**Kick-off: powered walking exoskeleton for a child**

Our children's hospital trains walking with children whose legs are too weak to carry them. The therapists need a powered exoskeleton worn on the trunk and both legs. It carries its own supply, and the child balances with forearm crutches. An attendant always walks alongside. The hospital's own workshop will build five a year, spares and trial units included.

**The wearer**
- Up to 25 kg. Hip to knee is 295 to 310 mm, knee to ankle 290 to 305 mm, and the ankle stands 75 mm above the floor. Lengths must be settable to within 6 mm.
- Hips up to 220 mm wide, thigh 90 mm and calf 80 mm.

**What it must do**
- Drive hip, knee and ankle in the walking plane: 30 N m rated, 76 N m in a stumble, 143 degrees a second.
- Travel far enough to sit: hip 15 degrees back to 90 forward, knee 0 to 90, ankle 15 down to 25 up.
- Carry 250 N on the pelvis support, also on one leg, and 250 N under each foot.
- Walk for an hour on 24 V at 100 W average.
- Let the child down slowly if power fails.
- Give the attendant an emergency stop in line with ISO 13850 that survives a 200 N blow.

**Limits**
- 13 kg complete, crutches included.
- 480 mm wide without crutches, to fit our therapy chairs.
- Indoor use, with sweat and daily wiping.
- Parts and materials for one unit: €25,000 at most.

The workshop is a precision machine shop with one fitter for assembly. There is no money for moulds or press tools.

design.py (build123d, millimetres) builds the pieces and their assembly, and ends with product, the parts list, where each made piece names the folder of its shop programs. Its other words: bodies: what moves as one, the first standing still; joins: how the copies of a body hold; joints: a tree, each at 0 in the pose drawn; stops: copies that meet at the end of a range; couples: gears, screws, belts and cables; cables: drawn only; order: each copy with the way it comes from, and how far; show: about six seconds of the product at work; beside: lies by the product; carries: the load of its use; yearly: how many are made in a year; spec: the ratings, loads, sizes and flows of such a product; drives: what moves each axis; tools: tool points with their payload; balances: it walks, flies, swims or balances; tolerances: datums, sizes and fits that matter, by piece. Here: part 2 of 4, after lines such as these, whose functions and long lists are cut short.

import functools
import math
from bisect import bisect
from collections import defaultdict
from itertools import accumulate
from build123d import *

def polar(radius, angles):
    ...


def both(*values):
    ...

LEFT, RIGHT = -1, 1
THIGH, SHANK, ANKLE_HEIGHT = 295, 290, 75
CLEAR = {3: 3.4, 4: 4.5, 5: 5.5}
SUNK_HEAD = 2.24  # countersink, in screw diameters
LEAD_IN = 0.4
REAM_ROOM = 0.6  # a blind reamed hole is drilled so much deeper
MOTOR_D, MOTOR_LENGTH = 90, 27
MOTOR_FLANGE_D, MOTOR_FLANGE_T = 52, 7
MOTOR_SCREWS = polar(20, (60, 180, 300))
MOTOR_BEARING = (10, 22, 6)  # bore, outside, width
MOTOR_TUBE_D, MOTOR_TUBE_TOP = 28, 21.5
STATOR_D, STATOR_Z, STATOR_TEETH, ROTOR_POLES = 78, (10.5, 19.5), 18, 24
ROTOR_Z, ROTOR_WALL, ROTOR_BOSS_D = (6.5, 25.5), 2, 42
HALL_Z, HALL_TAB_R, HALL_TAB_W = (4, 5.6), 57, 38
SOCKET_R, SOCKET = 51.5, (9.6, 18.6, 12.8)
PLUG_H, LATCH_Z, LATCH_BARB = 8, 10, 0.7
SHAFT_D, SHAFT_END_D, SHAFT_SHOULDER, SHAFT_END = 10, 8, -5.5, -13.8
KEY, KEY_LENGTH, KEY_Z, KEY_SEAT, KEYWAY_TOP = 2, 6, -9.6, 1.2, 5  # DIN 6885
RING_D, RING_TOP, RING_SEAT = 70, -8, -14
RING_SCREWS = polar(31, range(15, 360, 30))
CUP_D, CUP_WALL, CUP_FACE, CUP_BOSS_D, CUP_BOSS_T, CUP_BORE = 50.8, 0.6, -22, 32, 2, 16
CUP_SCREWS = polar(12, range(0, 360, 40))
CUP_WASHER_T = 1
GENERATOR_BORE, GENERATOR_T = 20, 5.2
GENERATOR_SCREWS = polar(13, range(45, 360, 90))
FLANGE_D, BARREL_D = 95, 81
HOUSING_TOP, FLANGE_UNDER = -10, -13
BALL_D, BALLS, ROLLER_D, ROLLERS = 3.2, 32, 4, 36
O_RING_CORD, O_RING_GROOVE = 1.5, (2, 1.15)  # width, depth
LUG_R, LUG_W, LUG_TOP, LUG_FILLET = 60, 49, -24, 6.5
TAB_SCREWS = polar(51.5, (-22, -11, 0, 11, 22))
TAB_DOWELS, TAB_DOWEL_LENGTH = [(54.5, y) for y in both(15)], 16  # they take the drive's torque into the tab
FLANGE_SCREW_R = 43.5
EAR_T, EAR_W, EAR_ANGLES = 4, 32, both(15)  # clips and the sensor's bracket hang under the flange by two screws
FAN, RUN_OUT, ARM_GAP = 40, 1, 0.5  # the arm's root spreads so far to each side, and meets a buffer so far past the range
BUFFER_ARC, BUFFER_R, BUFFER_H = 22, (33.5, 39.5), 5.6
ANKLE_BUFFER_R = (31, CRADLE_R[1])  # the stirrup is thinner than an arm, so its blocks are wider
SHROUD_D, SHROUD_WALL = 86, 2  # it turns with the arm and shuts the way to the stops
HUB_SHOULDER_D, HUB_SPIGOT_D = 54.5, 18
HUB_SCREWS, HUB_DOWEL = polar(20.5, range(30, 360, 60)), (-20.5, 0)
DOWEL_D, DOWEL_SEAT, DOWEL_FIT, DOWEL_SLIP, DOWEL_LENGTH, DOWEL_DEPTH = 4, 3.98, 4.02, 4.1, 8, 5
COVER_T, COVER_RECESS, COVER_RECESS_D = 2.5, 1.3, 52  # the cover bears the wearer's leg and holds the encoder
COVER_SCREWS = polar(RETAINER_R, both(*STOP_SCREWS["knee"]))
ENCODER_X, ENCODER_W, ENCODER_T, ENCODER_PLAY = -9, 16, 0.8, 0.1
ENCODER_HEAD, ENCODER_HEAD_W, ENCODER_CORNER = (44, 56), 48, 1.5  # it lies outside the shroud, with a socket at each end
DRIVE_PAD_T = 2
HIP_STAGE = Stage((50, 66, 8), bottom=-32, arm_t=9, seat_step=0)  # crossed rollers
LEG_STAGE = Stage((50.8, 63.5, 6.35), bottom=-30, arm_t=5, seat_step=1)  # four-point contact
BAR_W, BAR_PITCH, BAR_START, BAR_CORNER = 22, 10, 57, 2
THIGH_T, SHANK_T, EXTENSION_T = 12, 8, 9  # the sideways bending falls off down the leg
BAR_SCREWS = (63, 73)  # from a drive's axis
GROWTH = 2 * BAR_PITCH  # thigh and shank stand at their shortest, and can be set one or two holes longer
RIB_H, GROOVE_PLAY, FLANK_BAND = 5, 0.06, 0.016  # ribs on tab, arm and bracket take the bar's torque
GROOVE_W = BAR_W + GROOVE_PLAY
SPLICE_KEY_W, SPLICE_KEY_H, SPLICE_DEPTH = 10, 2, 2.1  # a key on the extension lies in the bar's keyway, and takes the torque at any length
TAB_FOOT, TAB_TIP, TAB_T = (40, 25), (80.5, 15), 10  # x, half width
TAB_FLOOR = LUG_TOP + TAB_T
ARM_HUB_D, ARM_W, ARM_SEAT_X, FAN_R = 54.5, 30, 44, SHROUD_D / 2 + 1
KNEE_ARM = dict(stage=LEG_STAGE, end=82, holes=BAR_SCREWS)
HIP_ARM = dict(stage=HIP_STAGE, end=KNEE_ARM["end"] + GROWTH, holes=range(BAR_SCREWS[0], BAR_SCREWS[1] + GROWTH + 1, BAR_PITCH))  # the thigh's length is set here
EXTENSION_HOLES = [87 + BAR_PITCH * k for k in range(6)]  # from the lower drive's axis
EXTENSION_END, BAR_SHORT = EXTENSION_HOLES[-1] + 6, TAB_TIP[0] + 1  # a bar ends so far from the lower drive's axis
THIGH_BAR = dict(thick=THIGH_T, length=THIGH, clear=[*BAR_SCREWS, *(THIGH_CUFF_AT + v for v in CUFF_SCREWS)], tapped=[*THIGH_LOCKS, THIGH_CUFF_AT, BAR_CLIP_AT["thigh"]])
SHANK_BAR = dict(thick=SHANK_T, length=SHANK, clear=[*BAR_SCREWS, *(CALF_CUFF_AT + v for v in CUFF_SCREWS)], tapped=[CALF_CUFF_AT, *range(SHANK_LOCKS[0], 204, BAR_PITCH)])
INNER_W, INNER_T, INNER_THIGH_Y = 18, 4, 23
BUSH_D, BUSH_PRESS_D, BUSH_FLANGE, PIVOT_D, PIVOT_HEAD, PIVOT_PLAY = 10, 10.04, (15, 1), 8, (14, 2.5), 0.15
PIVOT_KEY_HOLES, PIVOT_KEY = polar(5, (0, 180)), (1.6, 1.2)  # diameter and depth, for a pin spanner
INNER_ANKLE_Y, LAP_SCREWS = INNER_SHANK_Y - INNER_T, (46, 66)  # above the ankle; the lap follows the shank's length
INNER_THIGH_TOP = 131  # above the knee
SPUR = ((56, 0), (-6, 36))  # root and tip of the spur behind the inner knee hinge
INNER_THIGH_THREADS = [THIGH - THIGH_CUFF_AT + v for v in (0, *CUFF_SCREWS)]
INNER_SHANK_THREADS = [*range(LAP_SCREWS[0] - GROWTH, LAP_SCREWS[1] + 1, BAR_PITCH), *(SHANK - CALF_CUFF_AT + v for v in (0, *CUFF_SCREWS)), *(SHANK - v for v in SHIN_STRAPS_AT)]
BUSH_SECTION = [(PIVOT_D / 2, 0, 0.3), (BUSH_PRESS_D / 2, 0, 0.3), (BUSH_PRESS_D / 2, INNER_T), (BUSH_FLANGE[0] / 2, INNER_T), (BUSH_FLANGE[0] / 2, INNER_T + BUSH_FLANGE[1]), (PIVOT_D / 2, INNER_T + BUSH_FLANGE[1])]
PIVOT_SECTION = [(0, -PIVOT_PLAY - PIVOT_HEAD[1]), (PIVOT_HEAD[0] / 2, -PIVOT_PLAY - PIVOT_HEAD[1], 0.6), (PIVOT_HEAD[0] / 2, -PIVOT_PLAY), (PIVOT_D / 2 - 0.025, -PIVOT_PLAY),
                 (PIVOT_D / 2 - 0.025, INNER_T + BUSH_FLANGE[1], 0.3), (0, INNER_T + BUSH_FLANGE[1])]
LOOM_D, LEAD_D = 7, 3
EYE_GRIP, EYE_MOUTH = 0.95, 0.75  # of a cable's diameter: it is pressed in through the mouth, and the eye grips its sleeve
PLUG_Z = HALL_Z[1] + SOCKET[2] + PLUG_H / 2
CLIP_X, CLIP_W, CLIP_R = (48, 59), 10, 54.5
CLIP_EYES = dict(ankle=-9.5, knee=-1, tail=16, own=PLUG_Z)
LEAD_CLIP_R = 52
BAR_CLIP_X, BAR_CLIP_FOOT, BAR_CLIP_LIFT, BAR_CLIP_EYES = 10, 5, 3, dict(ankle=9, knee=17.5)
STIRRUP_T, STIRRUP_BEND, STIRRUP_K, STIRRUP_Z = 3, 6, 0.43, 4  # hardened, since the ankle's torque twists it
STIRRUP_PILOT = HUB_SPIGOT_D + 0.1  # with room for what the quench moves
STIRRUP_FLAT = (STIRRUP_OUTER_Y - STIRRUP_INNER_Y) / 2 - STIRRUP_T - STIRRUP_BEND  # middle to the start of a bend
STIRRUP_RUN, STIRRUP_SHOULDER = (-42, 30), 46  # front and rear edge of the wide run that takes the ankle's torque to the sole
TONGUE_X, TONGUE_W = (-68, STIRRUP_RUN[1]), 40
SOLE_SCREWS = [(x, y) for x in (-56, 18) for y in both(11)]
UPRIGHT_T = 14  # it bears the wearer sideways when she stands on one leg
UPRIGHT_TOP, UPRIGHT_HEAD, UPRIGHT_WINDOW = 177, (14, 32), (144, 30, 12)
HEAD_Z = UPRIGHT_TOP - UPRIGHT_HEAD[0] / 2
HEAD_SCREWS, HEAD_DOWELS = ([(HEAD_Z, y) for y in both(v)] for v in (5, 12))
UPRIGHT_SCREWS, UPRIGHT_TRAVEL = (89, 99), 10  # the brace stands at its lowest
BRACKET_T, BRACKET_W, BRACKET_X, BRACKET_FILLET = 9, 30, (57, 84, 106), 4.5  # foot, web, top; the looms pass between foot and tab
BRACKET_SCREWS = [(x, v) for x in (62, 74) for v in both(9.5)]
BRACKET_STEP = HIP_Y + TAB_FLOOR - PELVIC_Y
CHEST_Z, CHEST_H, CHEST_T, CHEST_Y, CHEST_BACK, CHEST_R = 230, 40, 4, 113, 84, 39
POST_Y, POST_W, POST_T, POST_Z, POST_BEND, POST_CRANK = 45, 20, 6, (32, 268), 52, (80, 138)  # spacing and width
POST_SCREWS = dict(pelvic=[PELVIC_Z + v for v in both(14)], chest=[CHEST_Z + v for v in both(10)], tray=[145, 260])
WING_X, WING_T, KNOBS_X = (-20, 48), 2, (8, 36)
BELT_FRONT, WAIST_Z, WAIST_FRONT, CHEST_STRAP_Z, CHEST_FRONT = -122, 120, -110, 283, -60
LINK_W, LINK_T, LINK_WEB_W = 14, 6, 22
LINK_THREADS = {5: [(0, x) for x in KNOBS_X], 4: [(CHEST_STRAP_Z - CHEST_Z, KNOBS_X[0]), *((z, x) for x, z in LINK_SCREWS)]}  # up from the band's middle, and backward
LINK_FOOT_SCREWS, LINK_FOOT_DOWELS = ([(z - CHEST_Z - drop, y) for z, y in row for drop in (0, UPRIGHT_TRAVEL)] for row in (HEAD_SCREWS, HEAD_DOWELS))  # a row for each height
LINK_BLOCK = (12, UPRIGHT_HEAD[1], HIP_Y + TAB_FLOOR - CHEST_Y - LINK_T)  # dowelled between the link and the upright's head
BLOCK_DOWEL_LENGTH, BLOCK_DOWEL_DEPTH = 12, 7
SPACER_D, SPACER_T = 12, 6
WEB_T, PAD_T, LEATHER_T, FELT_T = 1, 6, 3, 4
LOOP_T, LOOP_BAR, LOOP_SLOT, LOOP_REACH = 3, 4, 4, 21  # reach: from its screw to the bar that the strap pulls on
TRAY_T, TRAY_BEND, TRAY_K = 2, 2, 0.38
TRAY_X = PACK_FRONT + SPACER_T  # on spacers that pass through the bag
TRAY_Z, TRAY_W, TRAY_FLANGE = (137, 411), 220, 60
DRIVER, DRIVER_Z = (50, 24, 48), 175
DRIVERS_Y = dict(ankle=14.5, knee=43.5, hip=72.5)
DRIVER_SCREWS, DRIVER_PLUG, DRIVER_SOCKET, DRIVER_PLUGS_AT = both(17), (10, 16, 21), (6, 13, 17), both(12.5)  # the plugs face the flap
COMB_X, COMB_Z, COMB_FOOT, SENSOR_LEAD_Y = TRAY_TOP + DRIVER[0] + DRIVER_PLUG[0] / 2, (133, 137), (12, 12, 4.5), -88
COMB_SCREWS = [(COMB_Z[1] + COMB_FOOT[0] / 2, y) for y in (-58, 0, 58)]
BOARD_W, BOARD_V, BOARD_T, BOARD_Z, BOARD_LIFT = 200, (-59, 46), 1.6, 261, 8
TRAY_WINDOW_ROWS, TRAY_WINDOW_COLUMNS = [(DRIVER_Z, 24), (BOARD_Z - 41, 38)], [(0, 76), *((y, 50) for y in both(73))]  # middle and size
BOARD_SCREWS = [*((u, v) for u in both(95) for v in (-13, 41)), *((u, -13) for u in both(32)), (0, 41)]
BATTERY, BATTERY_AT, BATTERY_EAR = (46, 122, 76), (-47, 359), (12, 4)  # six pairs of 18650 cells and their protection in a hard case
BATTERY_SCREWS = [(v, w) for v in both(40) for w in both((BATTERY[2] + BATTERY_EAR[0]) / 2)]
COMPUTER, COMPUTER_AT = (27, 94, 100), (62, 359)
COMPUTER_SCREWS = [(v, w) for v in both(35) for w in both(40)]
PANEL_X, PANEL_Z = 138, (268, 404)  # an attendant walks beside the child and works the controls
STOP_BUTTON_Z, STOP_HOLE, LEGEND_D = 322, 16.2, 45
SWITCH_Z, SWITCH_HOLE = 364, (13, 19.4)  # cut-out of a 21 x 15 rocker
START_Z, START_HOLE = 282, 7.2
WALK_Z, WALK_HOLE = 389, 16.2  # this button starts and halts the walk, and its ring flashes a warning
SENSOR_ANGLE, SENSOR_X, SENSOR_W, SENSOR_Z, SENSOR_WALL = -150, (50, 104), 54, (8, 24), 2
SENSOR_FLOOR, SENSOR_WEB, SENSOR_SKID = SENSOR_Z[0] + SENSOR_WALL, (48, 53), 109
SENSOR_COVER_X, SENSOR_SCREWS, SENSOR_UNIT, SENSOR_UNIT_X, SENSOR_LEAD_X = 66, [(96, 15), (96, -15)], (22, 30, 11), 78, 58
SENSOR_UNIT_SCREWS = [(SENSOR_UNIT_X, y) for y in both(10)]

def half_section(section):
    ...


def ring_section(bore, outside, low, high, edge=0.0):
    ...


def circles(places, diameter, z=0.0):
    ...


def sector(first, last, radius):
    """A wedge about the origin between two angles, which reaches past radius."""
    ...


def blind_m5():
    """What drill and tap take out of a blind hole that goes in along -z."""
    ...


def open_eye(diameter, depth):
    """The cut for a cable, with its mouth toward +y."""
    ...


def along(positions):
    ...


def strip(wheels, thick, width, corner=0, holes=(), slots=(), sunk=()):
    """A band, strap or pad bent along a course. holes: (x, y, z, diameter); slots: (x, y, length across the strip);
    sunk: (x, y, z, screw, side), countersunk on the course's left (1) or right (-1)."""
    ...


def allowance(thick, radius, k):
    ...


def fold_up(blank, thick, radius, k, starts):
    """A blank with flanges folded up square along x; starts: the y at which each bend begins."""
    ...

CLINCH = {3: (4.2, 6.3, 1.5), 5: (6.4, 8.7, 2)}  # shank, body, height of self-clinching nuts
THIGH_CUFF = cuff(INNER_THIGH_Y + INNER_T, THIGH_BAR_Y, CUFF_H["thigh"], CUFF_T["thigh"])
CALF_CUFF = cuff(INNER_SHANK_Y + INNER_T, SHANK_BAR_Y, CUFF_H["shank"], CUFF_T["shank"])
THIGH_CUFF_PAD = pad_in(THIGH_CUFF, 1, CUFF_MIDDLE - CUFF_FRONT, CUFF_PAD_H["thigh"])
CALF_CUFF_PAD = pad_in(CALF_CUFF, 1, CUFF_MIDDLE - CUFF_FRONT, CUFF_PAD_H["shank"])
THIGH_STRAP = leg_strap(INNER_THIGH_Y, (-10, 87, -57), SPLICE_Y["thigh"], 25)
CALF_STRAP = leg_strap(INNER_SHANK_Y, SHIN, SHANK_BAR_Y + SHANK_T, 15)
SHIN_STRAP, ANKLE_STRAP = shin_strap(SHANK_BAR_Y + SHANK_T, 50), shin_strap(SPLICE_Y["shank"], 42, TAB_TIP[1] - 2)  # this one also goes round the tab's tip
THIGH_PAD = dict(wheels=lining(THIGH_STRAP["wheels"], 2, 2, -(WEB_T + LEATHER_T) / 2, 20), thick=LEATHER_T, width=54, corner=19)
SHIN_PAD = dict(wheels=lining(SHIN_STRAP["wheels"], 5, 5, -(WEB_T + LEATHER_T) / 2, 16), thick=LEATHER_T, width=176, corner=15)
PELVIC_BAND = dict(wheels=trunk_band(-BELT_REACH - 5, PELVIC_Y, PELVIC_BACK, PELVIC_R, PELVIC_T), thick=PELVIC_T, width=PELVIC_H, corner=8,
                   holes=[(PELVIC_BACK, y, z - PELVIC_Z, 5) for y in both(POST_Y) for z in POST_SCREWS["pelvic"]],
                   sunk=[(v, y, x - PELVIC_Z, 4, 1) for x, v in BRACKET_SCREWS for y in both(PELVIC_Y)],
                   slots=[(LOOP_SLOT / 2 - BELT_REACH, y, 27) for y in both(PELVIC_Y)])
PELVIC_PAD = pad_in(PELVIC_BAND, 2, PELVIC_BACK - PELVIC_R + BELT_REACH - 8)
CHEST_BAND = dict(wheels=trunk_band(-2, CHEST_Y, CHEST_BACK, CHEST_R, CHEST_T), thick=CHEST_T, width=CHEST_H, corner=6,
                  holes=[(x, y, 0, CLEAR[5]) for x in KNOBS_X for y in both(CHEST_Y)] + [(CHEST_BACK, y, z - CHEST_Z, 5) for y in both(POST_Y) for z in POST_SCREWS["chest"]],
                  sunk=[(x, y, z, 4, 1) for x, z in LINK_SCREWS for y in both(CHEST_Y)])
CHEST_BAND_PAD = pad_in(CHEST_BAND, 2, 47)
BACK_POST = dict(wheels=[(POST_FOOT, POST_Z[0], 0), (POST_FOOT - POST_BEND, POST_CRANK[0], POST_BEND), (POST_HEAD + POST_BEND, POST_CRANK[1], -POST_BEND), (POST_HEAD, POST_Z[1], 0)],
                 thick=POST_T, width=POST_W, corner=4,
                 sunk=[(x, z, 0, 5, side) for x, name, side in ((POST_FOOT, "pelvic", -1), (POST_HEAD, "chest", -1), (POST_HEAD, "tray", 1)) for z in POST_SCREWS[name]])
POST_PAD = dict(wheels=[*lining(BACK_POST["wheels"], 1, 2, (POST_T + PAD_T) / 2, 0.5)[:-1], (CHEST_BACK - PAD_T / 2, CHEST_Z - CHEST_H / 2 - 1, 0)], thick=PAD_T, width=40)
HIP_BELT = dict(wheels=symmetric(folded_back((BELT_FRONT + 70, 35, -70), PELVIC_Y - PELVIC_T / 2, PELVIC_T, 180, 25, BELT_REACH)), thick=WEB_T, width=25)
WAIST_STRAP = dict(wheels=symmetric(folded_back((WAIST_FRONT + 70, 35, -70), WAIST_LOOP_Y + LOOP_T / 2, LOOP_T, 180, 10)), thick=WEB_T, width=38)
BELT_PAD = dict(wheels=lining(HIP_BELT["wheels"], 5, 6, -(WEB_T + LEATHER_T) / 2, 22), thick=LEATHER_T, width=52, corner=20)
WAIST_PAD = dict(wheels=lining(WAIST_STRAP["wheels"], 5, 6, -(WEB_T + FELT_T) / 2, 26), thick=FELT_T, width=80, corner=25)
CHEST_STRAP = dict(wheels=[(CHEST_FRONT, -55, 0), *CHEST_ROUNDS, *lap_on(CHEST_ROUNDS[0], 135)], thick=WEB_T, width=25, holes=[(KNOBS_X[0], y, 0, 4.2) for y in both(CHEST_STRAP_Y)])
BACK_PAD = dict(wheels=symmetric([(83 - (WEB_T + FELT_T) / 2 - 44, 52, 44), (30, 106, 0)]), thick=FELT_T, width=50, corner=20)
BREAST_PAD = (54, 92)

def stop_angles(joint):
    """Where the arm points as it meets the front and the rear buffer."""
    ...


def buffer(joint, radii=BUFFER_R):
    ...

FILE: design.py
def make_knee_buffer():
    return buffer("knee")


def make_ankle_buffer():
    """Its blocks follow the fillets at the stirrup's root."""
    with BuildPart() as nylon:
        add(buffer("ankle", ANKLE_BUFFER_R))
        with BuildSketch(), Locations(*(Rot(0, 0, angle) for angle in stop_angles("ankle"))):
            add(fan_outline((FAN_R, 0)))
        extrude(amount=BUFFER_H, both=True, mode=Mode.SUBTRACT)
    return nylon.part


def shroud(stage):
    """Its notch fits over the arm's root."""
    with BuildPart() as ring:
        revolve(ring_section(SHROUD_D - 2 * SHROUD_WALL, SHROUD_D, stage.cover_top + ARM_GAP, stage.bottom - ARM_GAP), Axis.Z)
        with BuildSketch(Plane.XY.offset(stage.hub_face)):
            add(sector(-FAN, FAN, SHROUD_D))
        extrude(amount=-stage.stop_t, mode=Mode.SUBTRACT)
    return ring.part


def make_shroud():
    return shroud(LEG_STAGE)


def make_hip_shroud():
    return shroud(HIP_STAGE)


def make_cup_washer():
    with BuildPart() as washer:
        with BuildSketch():
            Circle(CUP_BOSS_D / 2)
            Circle(CUP_BORE / 2 + 0.2, mode=Mode.SUBTRACT)
            add(circles(CUP_SCREWS, CLEAR[4]), mode=Mode.SUBTRACT)
        extrude(amount=CUP_WASHER_T)
    return washer.part


def ribs(outline, z):
    """What stands of an outline on both sides of the bar. The ribs rise from the floor in a radius, which leaves no notch."""
    with BuildPart() as pair:
        with BuildSketch(Plane.XY.offset(z)):
            add(outline)
            Rectangle(2 * BAR_START, 2 * BAR_START, mode=Mode.SUBTRACT)
            Rectangle(4 * BAR_START, GROOVE_W, mode=Mode.SUBTRACT)
        extrude(amount=RIB_H)
        with Locations(Location((BAR_START, 0, z + RIB_H), (90, 0, 0))):
            Cylinder(RIB_H, 2 * BAR_START, mode=Mode.SUBTRACT)
    return pair.part


def tab_outline():
    with BuildSketch() as outline:
        Polygon((TAB_FOOT[0], -TAB_FOOT[1]), (TAB_TIP[0], -TAB_TIP[1]), TAB_TIP, TAB_FOOT, align=None)
        Circle(FLANGE_D / 2 + 0.2, mode=Mode.SUBTRACT)
        fillet(outline.vertices(), 1)
    return outline.sketch


def make_link_tab():
    with BuildPart() as tab:
        with BuildSketch(Plane.XY.offset(LUG_TOP)):
            add(tab_outline())
            add(circles(TAB_SCREWS, CLEAR[4]), mode=Mode.SUBTRACT)
            add(circles(TAB_DOWELS, DOWEL_FIT), mode=Mode.SUBTRACT)
            add(circles(along(BAR_SCREWS), 5), mode=Mode.SUBTRACT)
        extrude(amount=TAB_T)
        add(ribs(tab_outline(), TAB_FLOOR))
    return tab.part


def fan_outline(*edge):
    """The hub, and a root whose flanks are radii, so that they meet the stops squarely. edge: the corners from one flank to the other."""
    first, last = polar(FAN_R, (-FAN, FAN))
    with BuildSketch() as outline:
        Circle(ARM_HUB_D / 2)
        Polygon((0, 0), first, *edge, last, align=None)
        fillet([v for v in outline.vertices() if v.X > 0 and abs(math.hypot(v.X, v.Y) - ARM_HUB_D / 2) < 0.01 and abs(v.Y) > 1], LUG_FILLET)
    return outline.sketch


def arm_outline(end):
    half = [(BAR_START + RIB_H, ARM_W / 2), (end, ARM_W / 2)]
    with BuildSketch() as outline:
        add(fan_outline(*((x, -y) for x, y in half), *half[::-1]))
        fillet([v for v in outline.vertices() if abs(v.X - half[0][0]) < 0.01], LUG_FILLET)
        fillet(outline.vertices().group_by(Axis.X)[-1], 1)
    return outline.sketch


def output_arm(stage, end, holes):
    low = stage.hub_face - stage.arm_t
    with BuildPart() as arm:
        with BuildSketch(Plane.XY.offset(low)):
            add(arm_outline(end))
        extrude(amount=stage.arm_t)
        if stage.bar_seat > stage.hub_face:
            with BuildSketch(Plane.XY.offset(stage.hub_face)):
                add(arm_outline(end))
                Rectangle(2 * ARM_SEAT_X, 2 * ARM_SEAT_X, mode=Mode.SUBTRACT)
            extrude(amount=stage.bar_seat - stage.hub_face)
        add(ribs(arm_outline(end), stage.bar_seat))
        with BuildSketch(Plane.XY.offset(stage.bar_seat)):
            Circle(HUB_SPIGOT_D / 2)
            add(circles([(-HUB_DOWEL[0], 0)], DOWEL_SLIP))
            add(circles(along(holes), 5))
        extrude(amount=low - stage.bar_seat, mode=Mode.SUBTRACT)
        with Locations(*(Location((x, y, low), (180, 0, 0)) for x, y in HUB_SCREWS)):
            CounterSinkHole(CLEAR[4] / 2, 4 * SUNK_HEAD / 2, counter_sink_angle=90)
    return arm.part


def make_hip_arm():
    return output_arm(**HIP_ARM)


def make_knee_arm():
    return output_arm(**KNEE_ARM)


def encoder_corners():
    (neck, end), head, cut = ENCODER_HEAD, ENCODER_HEAD_W / 2, ENCODER_CORNER
    half = [(ENCODER_X, ENCODER_W / 2), (neck, ENCODER_W / 2), (neck, head), (end - cut, head), (end, head - cut)]
    return [(x, -y) for x, y in half] + half[::-1]


def make_encoder_board():
    with BuildPart() as board:
        with BuildSketch():
            Polygon(*encoder_corners(), align=None)
        extrude(amount=ENCODER_T)
    return board.part


def cover_outline():
    with BuildSketch() as outline:
        Circle(SHROUD_D / 2)
        Rectangle(ENCODER_HEAD[1], ENCODER_HEAD_W, align=(Align.MIN, Align.CENTER))
        fillet([v for v in outline.vertices() if 0 < v.X < SHROUD_D / 2 - 1], LUG_FILLET)
        fillet(outline.vertices().group_by(Axis.X)[-1], ENCODER_CORNER)
    return outline.sketch


def make_drive_cover():
    """The groove and the shoulder of the board's bed centre the encoder on the axis."""
    with BuildPart() as cover:
        with BuildSketch():
            add(cover_outline())
        extrude(amount=-COVER_T)
        with BuildSketch():
            Circle(COVER_RECESS_D / 2)
            Rectangle(ENCODER_HEAD[1], ENCODER_W + ENCODER_PLAY, align=(Align.MIN, Align.CENTER))
            with Locations((ENCODER_HEAD[0], 0)):
                Rectangle(SHROUD_D, SHROUD_D, align=(Align.MIN, Align.CENTER))
        extrude(amount=-COVER_RECESS, mode=Mode.SUBTRACT)
        with Locations(*(Location((x, y, -COVER_T), (180, 0, 0)) for x, y in COVER_SCREWS)):
            CounterSinkHole(CLEAR[3] / 2, 3 * SUNK_HEAD / 2, counter_sink_angle=90)
    return cover.part


def make_drive_pad():
    with BuildPart() as pad:
        extrude(cover_outline(), amount=DRIVE_PAD_T)
    return pad.part


def ear_outline(end, width=EAR_W):
    """Lies under the housing's flange, round the barrel."""
    with BuildSketch() as outline:
        with Locations((end, 0)):
            Rectangle(end - BARREL_D / 4, width, align=(Align.MAX, Align.CENTER))
        Circle(BARREL_D / 2 + 0.1, mode=Mode.SUBTRACT)
        fillet(outline.vertices().group_by(Axis.X)[-1], 3)
    return outline.sketch


def make_drive_clip():
    """Holds a drive's loom ahead of its plug, and those that go on down the leg."""
    with BuildPart() as clip:
        with BuildSketch(Plane.XY.offset(FLANGE_UNDER)):
            add(ear_outline(CLIP_X[0] + 4))
            with Locations(*polar(FLANGE_SCREW_R, EAR_ANGLES)):
                SlotCenterPoint((-2, 0), (0, 0), CLEAR[3], mode=Mode.SUBTRACT)
        extrude(amount=-EAR_T)
        with BuildSketch(Plane.XZ):
            with Locations((CLIP_X[0], FLANGE_UNDER - EAR_T)):
                Rectangle(CLIP_X[1] - CLIP_X[0], PLUG_Z + 5.5 - FLANGE_UNDER + EAR_T, align=Align.MIN)
            for name, z in CLIP_EYES.items():
                with Locations(Location((CLIP_R, z), -90)):
                    add(open_eye(LEAD_D if name == "tail" else LOOM_D, LOOM_D), mode=Mode.SUBTRACT)
        extrude(amount=CLIP_W / 2, both=True)
    return clip.part


def make_lead_clip():
    """Holds the insole's lead under the ankle drive's flange."""
    with BuildPart() as clip:
        with BuildSketch(Plane.XZ):
            with Locations((BARREL_D / 2 + 0.1, FLANGE_UNDER)):
                Rectangle(LEAD_CLIP_R + LEAD_D - BARREL_D / 2, EAR_T, align=(Align.MIN, Align.MAX))
            with Locations((LEAD_CLIP_R, FLANGE_UNDER - EAR_T)):
                Rectangle(2 * LEAD_D, 2 * LEAD_D)
            with Locations(Location((LEAD_CLIP_R, FLANGE_UNDER - EAR_T), 180)):
                add(open_eye(LEAD_D, LEAD_D), mode=Mode.SUBTRACT)
        extrude(amount=CLIP_W / 2, both=True)
        extrude(circles([(FLANGE_SCREW_R, 0)], CLEAR[3], FLANGE_UNDER), amount=-EAR_T, mode=Mode.SUBTRACT)
    return clip.part


# ================================================================ made pieces: the legs
def bar_outline(end):
    with BuildSketch() as outline:
        with Locations(((BAR_START + end) / 2, 0)):
            RectangleRounded(end - BAR_START, BAR_W, BAR_CORNER)
    return outline.sketch


def splice_key(first, last, play=0.0):
    """The outline of key or keyway, from one hole to another."""
    with BuildSketch() as outline, Locations(((first + last) / 2, 0)):
        SlotCenterToCenter(last - first, SPLICE_KEY_W + play)
    return outline.sketch


def keyway(length):
    return splice_key(length - EXTENSION_HOLES[-1] - 0.5, length - BAR_SHORT + 1, GROOVE_PLAY)


def outer_bar(thick, length, clear, tapped):
    with BuildPart() as bar:
        extrude(bar_outline(length - BAR_SHORT), amount=thick)
        extrude(Pos(0, 0, thick) * keyway(length), amount=-SPLICE_DEPTH, mode=Mode.SUBTRACT)
        extrude(circles(along(clear), CLEAR[5]), amount=thick, mode=Mode.SUBTRACT)
        extrude(circles(along(tapped), 5), amount=thick, mode=Mode.SUBTRACT)
    return bar.part


def make_thigh_bar():
    return outer_bar(**THIGH_BAR)


def make_shank_bar():
    return outer_bar(**SHANK_BAR)


def make_extension_bar():
    """Its outer face lies on z = 0."""
    with BuildPart() as bar:
        extrude(bar_outline(EXTENSION_END), amount=EXTENSION_T)
        extrude(splice_key(EXTENSION_HOLES[0], EXTENSION_HOLES[-1]), amount=EXTENSION_T + SPLICE_KEY_H)
        extrude(circles(along([*BAR_SCREWS, *EXTENSION_HOLES]), CLEAR[5]), amount=EXTENSION_T + SPLICE_KEY_H, mode=Mode.SUBTRACT)
    return bar.part


# The inner bars have their origin on the link's lower axis
def make_inner_thigh_bar():
    top = INNER_THIGH_TOP
    with BuildPart() as bar:
        with BuildSketch() as outline:
            SlotCenterPoint((top / 2, 0), (top, 0), INNER_W)
            SlotCenterPoint((Vector(SPUR[0]) + Vector(SPUR[1])) / 2, SPUR[1], INNER_W)
            fillet([v for v in outline.vertices() if abs(v.Y - INNER_W / 2) < 0.01 and 1 < v.X < top - 1], 2)
            Circle(BUSH_D / 2, mode=Mode.SUBTRACT)
            add(circles([SPUR[1]], CLEAR[5]), mode=Mode.SUBTRACT)
            add(circles(along(INNER_THIGH_THREADS), 4), mode=Mode.SUBTRACT)
        extrude(amount=INNER_T)
    return bar.part


def make_inner_shank_bar():
    with BuildPart() as bar:
        with BuildSketch():
            SlotCenterPoint(((LAP_SCREWS[0] - GROWTH + SHANK) / 2, 0), (SHANK, 0), INNER_W)
            add(circles([(SHANK, 0)], CLEAR[5]), mode=Mode.SUBTRACT)
            add(circles(along(INNER_SHANK_THREADS), 4), mode=Mode.SUBTRACT)
        extrude(amount=INNER_T)
    return bar.part


def make_inner_ankle_bar():
    with BuildPart() as bar:
        with BuildSketch():
            SlotCenterPoint((LAP_SCREWS[1] / 2, 0), (LAP_SCREWS[1], 0), INNER_W)
            Circle(BUSH_D / 2, mode=Mode.SUBTRACT)
            add(circles(along(LAP_SCREWS), CLEAR[4]), mode=Mode.SUBTRACT)
        extrude(amount=INNER_T)
    return bar.part


def make_pivot_bush():
    with BuildPart() as bush:
        revolve(half_section(BUSH_SECTION), Axis.Z)
    return bush.part


def make_pivot_pin():
    with BuildPart() as pin:
        revolve(half_section(PIVOT_SECTION), Axis.Z)
        Hole(5 / 2)
        extrude(circles(PIVOT_KEY_HOLES, PIVOT_KEY[0], -PIVOT_PLAY - PIVOT_HEAD[1]), amount=PIVOT_KEY[1], mode=Mode.SUBTRACT)
    return pin.part


def make_bar_clip():
    """Stands on an outer bar by one screw; its eyes lie along y, above the heads of the next screws."""
    with BuildPart() as clip:
        extrude(circles([(0, 0)], CLIP_W), amount=BAR_CLIP_FOOT)
        with BuildSketch(Plane.XZ):
            with Locations((0, BAR_CLIP_LIFT)):
                Rectangle(BAR_CLIP_X, BAR_CLIP_FOOT - BAR_CLIP_LIFT, align=Align.MIN)
            with Locations((CLIP_W / 2, BAR_CLIP_LIFT)):
                Rectangle(2 * BAR_CLIP_X - CLIP_W - 1, BAR_CLIP_EYES["knee"] + 5.5 - BAR_CLIP_LIFT, align=Align.MIN)
            with Locations(*(Location((BAR_CLIP_X, z), -90) for z in BAR_CLIP_EYES.values())):
                add(open_eye(LOOM_D, LOOM_D), mode=Mode.SUBTRACT)
        extrude(amount=CLIP_W / 2, both=True)
        extrude(circles([(0, 0)], CLEAR[5]), amount=BAR_CLIP_FOOT, mode=Mode.SUBTRACT)
    return clip.part


STIRRUP_ALLOWANCE = allowance(STIRRUP_T, STIRRUP_BEND, STIRRUP_K)
STIRRUP_AXIS = STIRRUP_FLAT + STIRRUP_ALLOWANCE + ANKLE_HEIGHT - STIRRUP_Z - STIRRUP_T - STIRRUP_BEND  # in the blank


def stirrup_blank(side):
    """Foot plate with a wide leg for the drive and a slim one for the inner pivot."""
    (front, rear), shoulder = STIRRUP_RUN, STIRRUP_AXIS - STIRRUP_SHOULDER
    with BuildSketch() as blank:
        with Locations((sum(TONGUE_X) / 2, 0)):
            RectangleRounded(TONGUE_X[1] - TONGUE_X[0], TONGUE_W, 10)
        with Locations(Location((0, STIRRUP_AXIS), -90)):
            add(fan_outline((STIRRUP_SHOULDER, front), (STIRRUP_AXIS, front), (STIRRUP_AXIS, rear), (STIRRUP_SHOULDER, rear)))
        SlotCenterPoint((0, -STIRRUP_AXIS / 2), (0, -STIRRUP_AXIS), INNER_W)
        fillet(blank.vertices().sort_by_distance((front, TONGUE_W / 2, 0))[0], 12)
        fillet([v for v in blank.vertices() if abs(v.Y + TONGUE_W / 2) < 0.01 and abs(v.X) < INNER_W], 4)
        with Locations((0, shoulder - 2)):  # windows save weight
            SlotOverall(36, 16, mode=Mode.SUBTRACT)
        with Locations((TONGUE_X[0] / 2 + 2, -4)):
            SlotOverall(34, 14, mode=Mode.SUBTRACT)
        add(circles([(0, STIRRUP_AXIS)], STIRRUP_PILOT), mode=Mode.SUBTRACT)
        add(circles([(x, STIRRUP_AXIS + y) for y, x in HUB_SCREWS] + SOLE_SCREWS, CLEAR[4]), mode=Mode.SUBTRACT)
        add(circles([(0, STIRRUP_AXIS + HUB_DOWEL[0])], DOWEL_SLIP), mode=Mode.SUBTRACT)
        add(circles([(0, -STIRRUP_AXIS)], CLEAR[5]), mode=Mode.SUBTRACT)
        if side == LEFT:
            mirror(about=Plane.XZ, mode=Mode.REPLACE)
    return blank.sketch


def stirrup(side):
    folded = fold_up(stirrup_blank(side), STIRRUP_T, STIRRUP_BEND, STIRRUP_K, both(STIRRUP_FLAT))
    with BuildPart() as part:
        add(folded)
    return part.part


def make_left_stirrup():
    return stirrup(LEFT)


def make_right_stirrup():
    return stirrup(RIGHT)


def strap_loop(webbing):
    with BuildPart() as loop:
        with BuildSketch():
            SlotCenterPoint((-LOOP_REACH / 4, 0), (0, 0), 10)
            with Locations((LOOP_SLOT / 2 - LOOP_REACH, 0)):
                RectangleRounded(LOOP_SLOT + 2 * LOOP_BAR, webbing + 2 + 2 * LOOP_BAR, 3)
                RectangleRounded(LOOP_SLOT, webbing + 2, 1, mode=Mode.SUBTRACT)
            Circle(CLEAR[5] / 2, mode=Mode.SUBTRACT)
        extrude(amount=LOOP_T)
    return loop.part


def make_calf_loop():
    return strap_loop(CALF_STRAP["width"])


def make_thigh_loop():
    return strap_loop(THIGH_STRAP["width"])


def make_waist_loop():
    return strap_loop(WAIST_STRAP["width"])


def make_thigh_cuff():
    return strip(**THIGH_CUFF)


def make_calf_cuff():
    return strip(**CALF_CUFF)


def make_thigh_cuff_pad():
    return strip(**THIGH_CUFF_PAD)


def make_calf_cuff_pad():
    return strip(**CALF_CUFF_PAD)

def make_thigh_strap():
    return strip(**THIGH_STRAP)


def make_calf_strap():
    return strip(**CALF_STRAP)


def make_shin_strap():
    return strip(**SHIN_STRAP)


def make_ankle_strap():
    return strip(**ANKLE_STRAP)


def make_thigh_pad():
    return strip(**THIGH_PAD)


def make_shin_pad():
    return strip(**SHIN_PAD)


# ================================================================ made pieces: the trunk
def upright_outline():
    with BuildSketch() as outline:
        add(bar_outline(UPRIGHT_TOP))
        with Locations((HEAD_Z, 0)):
            RectangleRounded(*UPRIGHT_HEAD, BAR_CORNER)
        fillet([v for v in outline.vertices() if abs(v.X - UPRIGHT_TOP + UPRIGHT_HEAD[0]) + abs(abs(v.Y) - BAR_W / 2) < 0.01], 2.5)
    return outline.sketch


def upright_openings():
    """The window, and the slot by which the brace is set to the child's height."""
    with BuildSketch() as window, Locations((UPRIGHT_WINDOW[0], 0)):
        RectangleRounded(*UPRIGHT_WINDOW[1:], 3)
    with BuildSketch() as slot, Locations(((sum(UPRIGHT_SCREWS) + UPRIGHT_TRAVEL) / 2, 0)):
        SlotCenterToCenter(UPRIGHT_SCREWS[1] - UPRIGHT_SCREWS[0] + UPRIGHT_TRAVEL, CLEAR[5])
    return [window.sketch, slot.sketch]


def make_trunk_upright():
    with BuildPart() as upright:
        with BuildSketch():
            add(upright_outline())
            add(circles(along(BAR_SCREWS) + HEAD_SCREWS, CLEAR[5]), mode=Mode.SUBTRACT)
            add(circles(HEAD_DOWELS, DOWEL_FIT), mode=Mode.SUBTRACT)
            add(circles(along([WAIST_Z]), 5), mode=Mode.SUBTRACT)
            add(upright_openings(), mode=Mode.SUBTRACT)
        extrude(amount=UPRIGHT_T)
    return upright.part


def bracket_outline():
    """Steps from the pelvic band (y = 0) out to the upright, and on to the tops of the ribs that hold it."""
    (foot, web, top), out = BRACKET_X, BRACKET_STEP
    with BuildSketch() as outline:
        Polygon((foot, 0), (web + BRACKET_T, 0), (web + BRACKET_T, out - BRACKET_T), (top, out - BRACKET_T), (top, out + RIB_H), (web, out + RIB_H), (web, BRACKET_T), (foot, BRACKET_T), align=None)
        fillet([v for v in outline.vertices() if foot < v.X < top and 0.1 < v.Y < out - 0.1], BRACKET_FILLET)
    return outline.sketch


def make_hip_bracket():
    with BuildPart() as bracket:
        extrude(bracket_outline(), amount=BRACKET_W / 2, both=True)
        with Locations((0, BRACKET_STEP, 0)):
            Box(2 * UPRIGHT_TOP, RIB_H, GROOVE_W, align=(Align.CENTER, Align.MIN, Align.CENTER), mode=Mode.SUBTRACT)
        with BuildSketch(Plane.XZ):
            add(circles(BRACKET_SCREWS, 4))
            add(circles(along(UPRIGHT_SCREWS[1:]), 5))
        extrude(amount=-BRACKET_STEP, mode=Mode.SUBTRACT)
        with Locations(Location((UPRIGHT_SCREWS[0], BRACKET_STEP, 0), (-90, 0, 0))):
            add(blind_m5(), mode=Mode.SUBTRACT)
    return bracket.part


def make_pelvic_band():
    return strip(**PELVIC_BAND)


def make_pelvic_pad():
    return strip(**PELVIC_PAD)


def make_back_post():
    return strip(**BACK_POST)


def make_post_pad():
    return strip(**POST_PAD)


def make_chest_band():
    return strip(**CHEST_BAND)


def make_chest_band_pad():
    return strip(**CHEST_BAND_PAD)


def make_chest_wing():
    with BuildPart() as wing:
        with BuildSketch():
            with Locations((0, sum(WING_X) / 2)):
                RectangleRounded(CHEST_H + 4, WING_X[1] - WING_X[0], 4)
            with Locations((0, sum(KNOBS_X) / 2 - 2)):
                SlotCenterToCenter(KNOBS_X[1] - KNOBS_X[0] + 12, CLEAR[5], rotation=90, mode=Mode.SUBTRACT)
        extrude(amount=WING_T)
    return wing.part


def strap_link_outline():
    foot, waist, top = (z - CHEST_Z for z in (HEAD_Z - UPRIGHT_TRAVEL - LINK_W / 2, UPRIGHT_TOP, CHEST_STRAP_Z + 13))
    half, high, band = UPRIGHT_HEAD[1] / 2, LINK_W / 2, CHEST_H / 2
    front, rear, tip, web = KNOBS_X[0] - LINK_W / 2, KNOBS_X[0] + LINK_W / 2, KNOBS_X[1] + LINK_W / 2, half - LINK_WEB_W
    with BuildSketch() as outline:
        Polygon((foot, -half), (waist, -half), (waist + LINK_W, web), (band - LINK_W / 2, web), (band, front), (top, front), (top, rear), (high, rear), (high, tip), (-high, tip),
                (-high, half), (foot, half), align=None)
        fillet(outline.vertices(), 4.5)
    return outline.sketch


def make_strap_link():
    """Carries the hip's torque from the upright's head to chest band and chest strap. Below the wing it is."""
    with BuildPart() as link:
        with BuildSketch():
            add(strap_link_outline())
            add(circles(LINK_FOOT_SCREWS, CLEAR[5]), mode=Mode.SUBTRACT)
            add(circles(LINK_FOOT_DOWELS, DOWEL_FIT), mode=Mode.SUBTRACT)
            add(circles(LINK_THREADS[5], 5), mode=Mode.SUBTRACT)
            add(circles(LINK_THREADS[4], 4), mode=Mode.SUBTRACT)
        extrude(amount=LINK_T)
    return link.part


def make_link_block():
    with BuildPart() as spacer:
        Box(*LINK_BLOCK, align=(Align.CENTER, Align.CENTER, Align.MIN))
        for z, turn in ((0, 180), (LINK_BLOCK[2], 0)):
            with Locations(*(Location((0, y, z), (turn, 0, 0)) for _, y in HEAD_SCREWS)):
                add(blind_m5(), mode=Mode.SUBTRACT)
            with Locations(*(Location((0, y, z), (turn, 0, 0)) for _, y in HEAD_DOWELS)):
                for diameter, depth in ((DOWEL_SEAT, BLOCK_DOWEL_DEPTH), (DOWEL_D - 0.2, BLOCK_DOWEL_DEPTH + REAM_ROOM)):
                    Cylinder(diameter / 2, depth, align=(Align.CENTER, Align.CENTER, Align.MAX), mode=Mode.SUBTRACT)
    return spacer.part


def make_spacer():
    with BuildPart() as spacer:
        revolve(ring_section(CLEAR[5], SPACER_D, 0, SPACER_T), Axis.Z)
    return spacer.part


def make_hip_belt():
    return strip(**HIP_BELT)


def make_waist_strap():
    return strip(**WAIST_STRAP)


def make_chest_strap():
    return strip(**CHEST_STRAP)


def make_belt_pad():
    return strip(**BELT_PAD)


def make_waist_pad():
    return strip(**WAIST_PAD)


def make_back_pad():
    return strip(**BACK_PAD)


def make_breast_pad():
    with BuildPart() as pad:
        with BuildSketch():
            RectangleRounded(*BREAST_PAD, 20)
        extrude(amount=LEATHER_T)
    return pad.part


# ================================================================ made pieces: the electrics
# The tray's frame has x up the back, y toward the wearer's left and z backward.
TRAY_DRIVER_HOLES = [(DRIVER_Z + w, y) for y in both(*DRIVERS_Y.values()) for w in DRIVER_SCREWS]
TRAY_COMPUTER_HOLES = [(COMPUTER_AT[1] + w, -COMPUTER_AT[0] - v) for v, w in COMPUTER_SCREWS]
TRAY_BATTERY_HOLES = [(BATTERY_AT[1] + w, -BATTERY_AT[0] - v) for v, w in BATTERY_SCREWS]
TRAY_BOARD_HOLES = [(BOARD_Z + v, -u) for u, v in BOARD_SCREWS]
TRAY_POST_HOLES = [(z, y) for z in POST_SCREWS["tray"] for y in both(POST_Y)]


def tray_blank():
    beyond = TRAY_W / 2 + allowance(TRAY_T, TRAY_BEND, TRAY_K) - TRAY_T - TRAY_BEND  # where the flange's z = 0 lies in the blank
    with BuildSketch() as blank:
        with Locations((sum(TRAY_Z) / 2, 0)):
            RectangleRounded(TRAY_Z[1] - TRAY_Z[0], TRAY_W - 8, 8)
        with Locations((sum(PANEL_Z) / 2, 0)):  # flange for the controls
            RectangleRounded(PANEL_Z[1] - PANEL_Z[0], beyond + TRAY_FLANGE, 6, align=(Align.CENTER, Align.MAX))
        row = TRAY_X - PANEL_X - beyond
        for z, diameter in ((STOP_BUTTON_Z, STOP_HOLE), (START_Z, START_HOLE), (WALK_Z, WALK_HOLE)):
            add(circles([(z, row)], diameter), mode=Mode.SUBTRACT)
        with Locations((SWITCH_Z, row)):
            Rectangle(*SWITCH_HOLE, mode=Mode.SUBTRACT)
        add(circles(TRAY_DRIVER_HOLES + TRAY_COMPUTER_HOLES, CLEAR[3]), mode=Mode.SUBTRACT)
        add(circles(TRAY_BATTERY_HOLES + COMB_SCREWS + TRAY_BOARD_HOLES, CLINCH[3][0]), mode=Mode.SUBTRACT)
        add(circles(TRAY_POST_HOLES, CLINCH[5][0]), mode=Mode.SUBTRACT)
        for (y, z), size in ((COMPUTER_AT, (66, 66)), (BATTERY_AT, (70, 96)), ((0, BOARD_Z + 14), (38, 56)), *(((y, BOARD_Z + 14), (38, 34)) for y in both(74)),
                             *(((y, z), (high, wide)) for z, high in TRAY_WINDOW_ROWS for y, wide in TRAY_WINDOW_COLUMNS)):
            with Locations((z, -y)):  # windows save weight
                RectangleRounded(*size, 8, mode=Mode.SUBTRACT)
    return blank.sketch


def make_tray():
    folded = fold_up(tray_blank(), TRAY_T, TRAY_BEND, TRAY_K, [-TRAY_W / 2])
    with BuildPart() as tray:
        add(folded)
    return tray.part


def make_loom_comb():
    """Grips the leads below the drivers, so that a tug doesn't reach their plugs."""
    eyes_z, (length, width, floor) = COMB_X - TRAY_X, COMB_FOOT
    with BuildPart() as comb:
        with BuildSketch(Plane.YZ.offset(COMB_Z[0])):
            with Locations((0, TRAY_T)):
                RectangleRounded(10 - 2 * SENSOR_LEAD_Y, eyes_z + LOOM_D - TRAY_T, 3, align=(Align.CENTER, Align.MIN))
            with Locations(*((y, eyes_z / 2 - 2) for y in both(COMB_SCREWS[2][1] / 2))):
                RectangleRounded(42, 36, 5, mode=Mode.SUBTRACT)
            with Locations(*((y, eyes_z) for y in both(*DRIVERS_Y.values()))):
                add(open_eye(LOOM_D, LOOM_D), mode=Mode.SUBTRACT)
            with Locations((-SENSOR_LEAD_Y, eyes_z)):
                add(open_eye(LEAD_D, LOOM_D), mode=Mode.SUBTRACT)
        extrude(amount=COMB_Z[1] - COMB_Z[0])
        with BuildSketch(*(Plane.XZ.offset(y) for _, y in COMB_SCREWS)):  # feet
            with Locations((COMB_Z[1], TRAY_T)):
                Polygon((0, 0), (length, 0), (length, floor), (0, eyes_z - 10), align=None)
        extrude(amount=width / 2, both=True)
        extrude(circles(COMB_SCREWS, CLEAR[3], TRAY_T), amount=floor, mode=Mode.SUBTRACT)
        extrude(circles(COMB_SCREWS, 7, TRAY_T + floor), amount=eyes_z, mode=Mode.SUBTRACT)
    return comb.part


def make_power_board():
    with BuildPart() as board:
        with BuildSketch():
            with Locations((0, sum(BOARD_V) / 2)):
                Rectangle(BOARD_W, BOARD_V[1] - BOARD_V[0])
            add(circles(BOARD_SCREWS, 3.2), mode=Mode.SUBTRACT)
        extrude(amount=BOARD_T)
    return board.part


def sensor_outline(grow, z):
    with BuildSketch(Plane.XY.offset(z)) as outline:
        with Locations((sum(SENSOR_X) / 2, 0)):
            RectangleRounded(SENSOR_X[1] - SENSOR_X[0] + 2 * grow, SENSOR_W + 2 * grow, 5 + grow)
    return outline.sketch


def make_sensor_bracket():
    low, (inside, outside) = FLANGE_UNDER - EAR_T, SENSOR_WEB
    with BuildPart() as bracket:
        with BuildSketch(Plane.XY.offset(low)):
            add(ear_outline(SENSOR_SKID))
            add(circles(polar(FLANGE_SCREW_R, EAR_ANGLES) + SENSOR_UNIT_SCREWS, CLEAR[3]), mode=Mode.SUBTRACT)
        extrude(amount=SENSOR_Z[0] - low)
        with Locations((inside, 0, FLANGE_UNDER)):
            Box(SENSOR_SKID, SENSOR_W, SENSOR_W, align=(Align.MAX, Align.CENTER, Align.MIN), mode=Mode.SUBTRACT)
        with Locations((outside, 0, SENSOR_Z[0] - EAR_T)):
            Box(SENSOR_SKID, SENSOR_W, SENSOR_W, align=(Align.MIN, Align.CENTER, Align.MAX), mode=Mode.SUBTRACT)
    return bracket.part


def make_sensor_box():
    floor, top = SENSOR_FLOOR, SENSOR_Z[1]
    with BuildPart() as box:
        extrude(sensor_outline(0, SENSOR_Z[0]), amount=top - SENSOR_Z[0])
        extrude(sensor_outline(-SENSOR_WALL, floor), amount=top - floor - SENSOR_WALL, mode=Mode.SUBTRACT)
        with BuildSketch(Plane.XY.offset(top)):  # the opening under the cover
            with Locations((SENSOR_UNIT_X + 2, 0)):
                RectangleRounded(SENSOR_UNIT[0] + 5, SENSOR_W - 4 * SENSOR_WALL, 2)
        extrude(amount=-SENSOR_WALL, mode=Mode.SUBTRACT)
        extrude(circles(SENSOR_SCREWS, 8, floor), amount=top - floor)
        extrude(circles(SENSOR_SCREWS, 2.3, top), amount=-11, mode=Mode.SUBTRACT)
        extrude(circles(SENSOR_UNIT_SCREWS, CLEAR[3], floor), amount=-SENSOR_WALL, mode=Mode.SUBTRACT)
        with BuildSketch(Plane.XZ):  # the lead's plug passes the hole under the cover, and the lead is pressed into the slot
            with Locations((SENSOR_LEAD_X, floor + SENSOR_UNIT[2] / 2)):
                SlotCenterPoint((5, 0), (0, 0), EYE_GRIP * LEAD_D)
                with Locations((10, 0)):
                    Circle(3.5)
        extrude(amount=-SENSOR_W, mode=Mode.SUBTRACT)
    return box.part


def make_sensor_cover():
    with BuildPart() as cover:
        extrude(sensor_outline(SENSOR_WALL + 1.3, SENSOR_Z[0]), amount=SENSOR_Z[1] - SENSOR_Z[0] + SENSOR_WALL)
        chamfer(cover.edges().group_by(Axis.Z)[-1], 1.5)
        extrude(sensor_outline(0.3, SENSOR_Z[0]), amount=SENSOR_Z[1] - SENSOR_Z[0], mode=Mode.SUBTRACT)
        split(bisect_by=Plane.YZ.offset(SENSOR_COVER_X - 2))
        extrude(circles(SENSOR_SCREWS, CLEAR[3], SENSOR_Z[1]), amount=SENSOR_WALL, mode=Mode.SUBTRACT)
    return cover.part


def make_sensor_guard():
    """A ribbed bumper, which also spreads the pull of the cover's screws."""
    base = SENSOR_Z[1] + SENSOR_WALL
    with BuildPart() as guard:
        with BuildSketch(Plane.XY.offset(base)):
            with Locations((SENSOR_SCREWS[0][0] - 1, 0)):
                RectangleRounded(20, 44, 3)
        extrude(amount=2)
        with BuildSketch(Plane.XY.offset(base + 2)):
            with Locations(*((SENSOR_SCREWS[0][0] - 1 + v, 0) for v in both(7))):
                SlotOverall(40, 4, rotation=90)
        extrude(amount=3)
        extrude(circles(SENSOR_SCREWS, CLEAR[3], base), amount=2, mode=Mode.SUBTRACT)
    return guard.part


# ================================================================ bought units
def make_motor_flange():
    with BuildPart() as flange:
        revolve(half_section([(MOTOR_BEARING[1] / 2, 0), (MOTOR_FLANGE_D / 2, 0, 0.5), (MOTOR_FLANGE_D / 2, MOTOR_FLANGE_T), (MOTOR_TUBE_D / 2, MOTOR_FLANGE_T),
                              (MOTOR_TUBE_D / 2, MOTOR_TUBE_TOP), (MOTOR_BEARING[1] / 2, MOTOR_TUBE_TOP)]), Axis.Z)
        extrude(circles(MOTOR_SCREWS, 4), amount=MOTOR_FLANGE_T, mode=Mode.SUBTRACT)
    return flange.part


def make_motor_stator():
    with BuildPart() as stator:
        with BuildSketch(Plane.XY.offset(STATOR_Z[0])):  # laminations
            Circle(STATOR_D / 2)
            Circle(STATOR_D / 2 - 2, mode=Mode.SUBTRACT)
            with PolarLocations(STATOR_D / 2 - 1, STATOR_TEETH, 180 / STATOR_TEETH):
                Rectangle(4, 2.5, mode=Mode.SUBTRACT)
            with PolarLocations(STATOR_D / 2 - 10, STATOR_TEETH):
                Rectangle(18, 4)
            Circle(STATOR_D / 2 - 17)
            Circle(MOTOR_TUBE_D / 2, mode=Mode.SUBTRACT)
        extrude(amount=STATOR_Z[1] - STATOR_Z[0])
        with Locations((0, 0, sum(STATOR_Z) / 2)):  # coils
            with PolarLocations(STATOR_D / 2 - 9, STATOR_TEETH):
                Box(12, 7.8, STATOR_Z[1] - STATOR_Z[0] + 5)
    return stator.part


def make_motor_bearing():
    with BuildPart() as bearing:
        revolve(ring_section(MOTOR_BEARING[0], MOTOR_BEARING[1], 0, MOTOR_BEARING[2], 0.3), Axis.Z)
    return bearing.part


def make_motor_hall_board():
    with BuildPart() as board:
        with BuildSketch(Plane.XY.offset(HALL_Z[0])) as outline:
            Rectangle(HALL_TAB_R + 1, HALL_TAB_W, align=(Align.MIN, Align.CENTER))
            Circle(HALL_TAB_R, mode=Mode.INTERSECT)
            fillet(outline.vertices().group_by(Axis.X)[-1 if len(outline.vertices()) == 4 else -2], 3)
            Circle(MOTOR_D / 2)
            Circle(MOTOR_FLANGE_D / 2, mode=Mode.SUBTRACT)
        extrude(amount=HALL_Z[1] - HALL_Z[0])
    return board.part


def pole_grid(size, z):
    with BuildSketch(Plane.XY.offset(z)) as poles:
        with Locations((SOCKET_R, 0)):
            with GridLocations(4.2, 4.2, 2, 4):
                Rectangle(size, size)
    return poles.sketch


def make_motor_socket():
    with BuildPart() as socket:
        with Locations((SOCKET_R, 0, HALL_Z[1])):
            Box(*SOCKET, align=(Align.CENTER, Align.CENTER, Align.MIN))
        extrude(pole_grid(3.6, HALL_Z[1] + SOCKET[2]), amount=-9, mode=Mode.SUBTRACT)
        with BuildSketch(Plane.YZ.offset(SOCKET_R)):  # ramp for the plug's latch
            Polygon((SOCKET[1] / 2, LATCH_Z), (SOCKET[1] / 2 + LATCH_BARB, LATCH_Z), (SOCKET[1] / 2, LATCH_Z + 3), align=None)
        extrude(amount=1.7, both=True)
    return socket.part


def make_motor_plug():
    top = HALL_Z[1] + SOCKET[2]
    with BuildPart() as plug:
        with Locations((SOCKET_R, 0, top)):
            Box(*SOCKET[:2], PLUG_H, align=(Align.CENTER, Align.CENTER, Align.MIN))
        chamfer(plug.edges().group_by(Axis.Z)[-1], 1)
        extrude(pole_grid(3.5, top), amount=-8.5)
        with BuildSketch(Plane.YZ.offset(SOCKET_R)):  # latch
            with Locations((SOCKET[1] / 2, LATCH_Z - 0.1)):
                root, arm = top - LATCH_Z + 0.3, LATCH_BARB + 0.1
                Polygon((0.1, 0), (arm, -2), (arm + 1, -2), (arm + 1, root + 1.5), (-1, root + 1.5), (-1, root), (arm, root), (arm, 0), align=None)
        extrude(amount=1.7, both=True)
    return plug.part


def make_motor_rotor():
    r, (low, top) = MOTOR_D / 2, ROTOR_Z
    with BuildPart() as rotor:
        with BuildSketch(Plane.XZ) as cup:
            add(Plane.XZ.to_local_coords(half_section([
                (0, MOTOR_LENGTH - 0.5), (SHAFT_D / 2, MOTOR_LENGTH - 0.5), (SHAFT_D / 2, MOTOR_LENGTH), (ROTOR_BOSS_D / 2, MOTOR_LENGTH, 0.8), (ROTOR_BOSS_D / 2, top), (r, top), (r, low),
                (r - ROTOR_WALL, low), (r - ROTOR_WALL, top - ROTOR_WALL), (SHAFT_D / 2 + 2, top - ROTOR_WALL), (SHAFT_D / 2 + 2, MOTOR_TUBE_TOP), (SHAFT_D / 2, MOTOR_TUBE_TOP),
                (SHAFT_D / 2, SHAFT_SHOULDER, 0.3), (SHAFT_END_D / 2, SHAFT_SHOULDER), (SHAFT_END_D / 2, SHAFT_END, 0.3), (2, SHAFT_END), (2, SHAFT_END + 10), (0, SHAFT_END + 10)])))
            fillet(cup.vertices().sort_by_distance((r, top, 0))[0], 2.5)
        revolve(axis=Axis.Z)
        with Locations((0, 0, sum(STATOR_Z) / 2)):  # magnets
            with PolarLocations((STATOR_D / 2 + r - ROTOR_WALL) / 2 + 0.4, ROTOR_POLES):
                Box(3.6, 8.5, STATOR_Z[1] - STATOR_Z[0] + 2)
        with BuildSketch(Plane.YZ.offset(SHAFT_END_D / 2 - KEY_SEAT)):
            with Locations((0, KEY_Z)):
                SlotOverall(KEY_LENGTH, KEY, rotation=90)
        extrude(amount=KEY, mode=Mode.SUBTRACT)
    return rotor.part


def make_shaft_key():
    with BuildPart() as key:
        with BuildSketch(Plane.YZ.offset(SHAFT_END_D / 2 - KEY_SEAT)):
            with Locations((0, KEY_Z)):
                SlotOverall(KEY_LENGTH, KEY, rotation=90)
        extrude(amount=KEY)
    return key.part


def make_circular_spline():
    with BuildPart() as ring:
        revolve(ring_section(CUP_D + 0.6, RING_D, RING_SEAT, RING_TOP, LEAD_IN), Axis.Z)
        extrude(circles(RING_SCREWS, CLEAR[3], RING_SEAT), amount=RING_TOP - RING_SEAT, mode=Mode.SUBTRACT)
    return ring.part


def make_flexspline():
    r, boss, floor = CUP_D / 2, CUP_BOSS_D / 2, CUP_FACE + 1
    with BuildPart() as cup:
        revolve(half_section([(CUP_BORE / 2, CUP_FACE, 0.3), (boss, CUP_FACE), (boss, floor), (r, floor, 0.6), (r, RING_TOP - 0.3), (r - CUP_WALL, RING_TOP - 0.3), (r - CUP_WALL, floor + CUP_WALL, 0.3),
                              (boss, floor + CUP_WALL), (boss, CUP_FACE + CUP_BOSS_T), (CUP_BORE / 2, CUP_FACE + CUP_BOSS_T)]), Axis.Z)
        extrude(circles(CUP_SCREWS, CLEAR[4], CUP_FACE), amount=CUP_BOSS_T, mode=Mode.SUBTRACT)
    return cup.part


def make_wave_generator():
    outside = CUP_D - 2 * CUP_WALL - 0.2
    with BuildPart() as generator:
        revolve(ring_section(GENERATOR_BORE, outside, RING_TOP - GENERATOR_T, RING_TOP, LEAD_IN), Axis.Z)
        for low in (RING_TOP - 1.2, RING_TOP - GENERATOR_T):  # the flexible bearing's ball track
            revolve(ring_section(outside - 11, outside - 3, low, low + 1.2), Axis.Z, mode=Mode.SUBTRACT)
        extrude(circles(GENERATOR_SCREWS, 3, RING_TOP), amount=-GENERATOR_T, mode=Mode.SUBTRACT)
    return generator.part


def bearing_ring(stage, inner):
    """With a round race for balls, or at the hip a square one for crossed rollers."""
    pitch, body = (stage.bore + stage.outside) / 2, ROLLER_D if stage is HIP_STAGE else BALL_D
    with BuildPart() as ring:
        revolve(ring_section(*((stage.bore, pitch - 0.6 * body) if inner else (pitch + 0.6 * body, stage.outside)), stage.bearing_low, stage.bearing_top, LEAD_IN), Axis.Z)
        with BuildSketch(Plane.XZ), Locations((pitch / 2, stage.bearing_low + stage.width / 2)):
            if stage is HIP_STAGE:
                Rectangle(1.05 * body, 1.05 * body, rotation=45)
            else:
                Circle(0.52 * body)
        revolve(axis=Axis.Z, mode=Mode.SUBTRACT)
    return ring.part


def make_bearing_balls():
    pitch, middle = (LEG_STAGE.bore + LEG_STAGE.outside) / 2, LEG_STAGE.bearing_low + LEG_STAGE.width / 2
    with BuildPart() as balls:
        revolve(ring_section(pitch - 1.1, pitch + 1.1, middle - 0.6, middle + 1.9), Axis.Z)  # cage
        with Locations((0, 0, middle)):
            with PolarLocations(pitch / 2, BALLS):
                Sphere(BALL_D / 2)
    return balls.part


def make_hip_bearing_rollers():
    pitch, middle = (HIP_STAGE.bore + HIP_STAGE.outside) / 2, HIP_STAGE.bearing_low + HIP_STAGE.width / 2
    with BuildPart() as rollers:
        revolve(ring_section(pitch - 1.1, pitch + 1.1, middle - 0.6, middle + 0.6), Axis.Z)  # separators
        for start, tilt in ((0, 45), (360 / ROLLERS, -45)):
            with Locations((0, 0, middle)), PolarLocations(pitch / 2, ROLLERS // 2, start):
                Cylinder(ROLLER_D / 2, 0.95 * ROLLER_D, rotation=(0, tilt, 0))
    return rollers.part


def plain_ring(bore, outside, low, high, edge=0.0):
    with BuildPart() as ring:
        revolve(ring_section(bore, outside, low, high, edge), Axis.Z)
    return ring.part


def make_o_ring():
    with BuildPart() as ring:
        Torus((RING_D + O_RING_CORD) / 2, O_RING_CORD / 2)
    return ring.part


def pin(diameter, length, edge):
    with BuildPart() as rod:
        revolve(half_section([(0, 0), (diameter / 2, 0, edge), (diameter / 2, length, edge), (0, length)]), Axis.Z)
    return rod.part


def screw(kind, d, length):
    """A socket screw; its origin lies on the face that bears on the work, or on top of a countersunk head, and the shank points to -z."""
    r, tip = d / 2, [(d / 2, -length, 0.12 * d), (0, -length)]
    cap, button = {3: 2.75, 4: 3.5, 5: 4.25}.get(d), 0.95 * d
    head, top, key = {
        "ISO4762": ([(0, d), (cap, d, 0.08 * d), (cap, 0), (r, 0)], d, 0.8 * d),
        "ISO7380": ([(0, 0.55 * d), (0.4 * d, 0.55 * d), (0.68 * d, 0.4 * d), (0.86 * d, 0.22 * d), (button, 0.08 * d), (button, 0), (r, 0)], 0.55 * d, 0.62 * d),
        "ISO10642": ([(0, 0), (SUNK_HEAD * r, 0), (r, r - SUNK_HEAD * r)], 0, 0.62 * d),
        "TAPPING": ([(0, 0.82 * d), (0.5 * d, 0.82 * d), (button, 0.4 * d), (button, 0), (r, 0)], 0.82 * d, 0.5 * d)}[kind]
    with BuildPart() as bolt:
        revolve(half_section(head + tip), Axis.Z)
        with BuildSketch(Plane.XY.offset(top)):
            RegularPolygon(key / 2, 6, major_radius=False)
        extrude(amount=-0.4 * d, mode=Mode.SUBTRACT)
    return bolt.part


def clinch_nut(d):
    shank, outside, height = CLINCH[d]
    with BuildPart() as nut:
        revolve(half_section([(d / 2, -0.9), (shank / 2, -0.9), (shank / 2, 0), (outside / 2, 0), (outside / 2, height), (d / 2, height)]), Axis.Z)
    return nut.part


def make_chest_knob():
    with BuildPart() as knob:
        revolve(half_section([(0, 11.5), (10, 11.5, 0.6), (10, 7.5, 0.6), (5, 7.5), (5, 0), (2.5, 0), (2.5, -12, 0.6), (0, -12)]), Axis.Z)
        extrude(circles(polar(10.3, range(0, 360, 15)), 1.4, 7.5), amount=4, mode=Mode.SUBTRACT)
    return knob.part
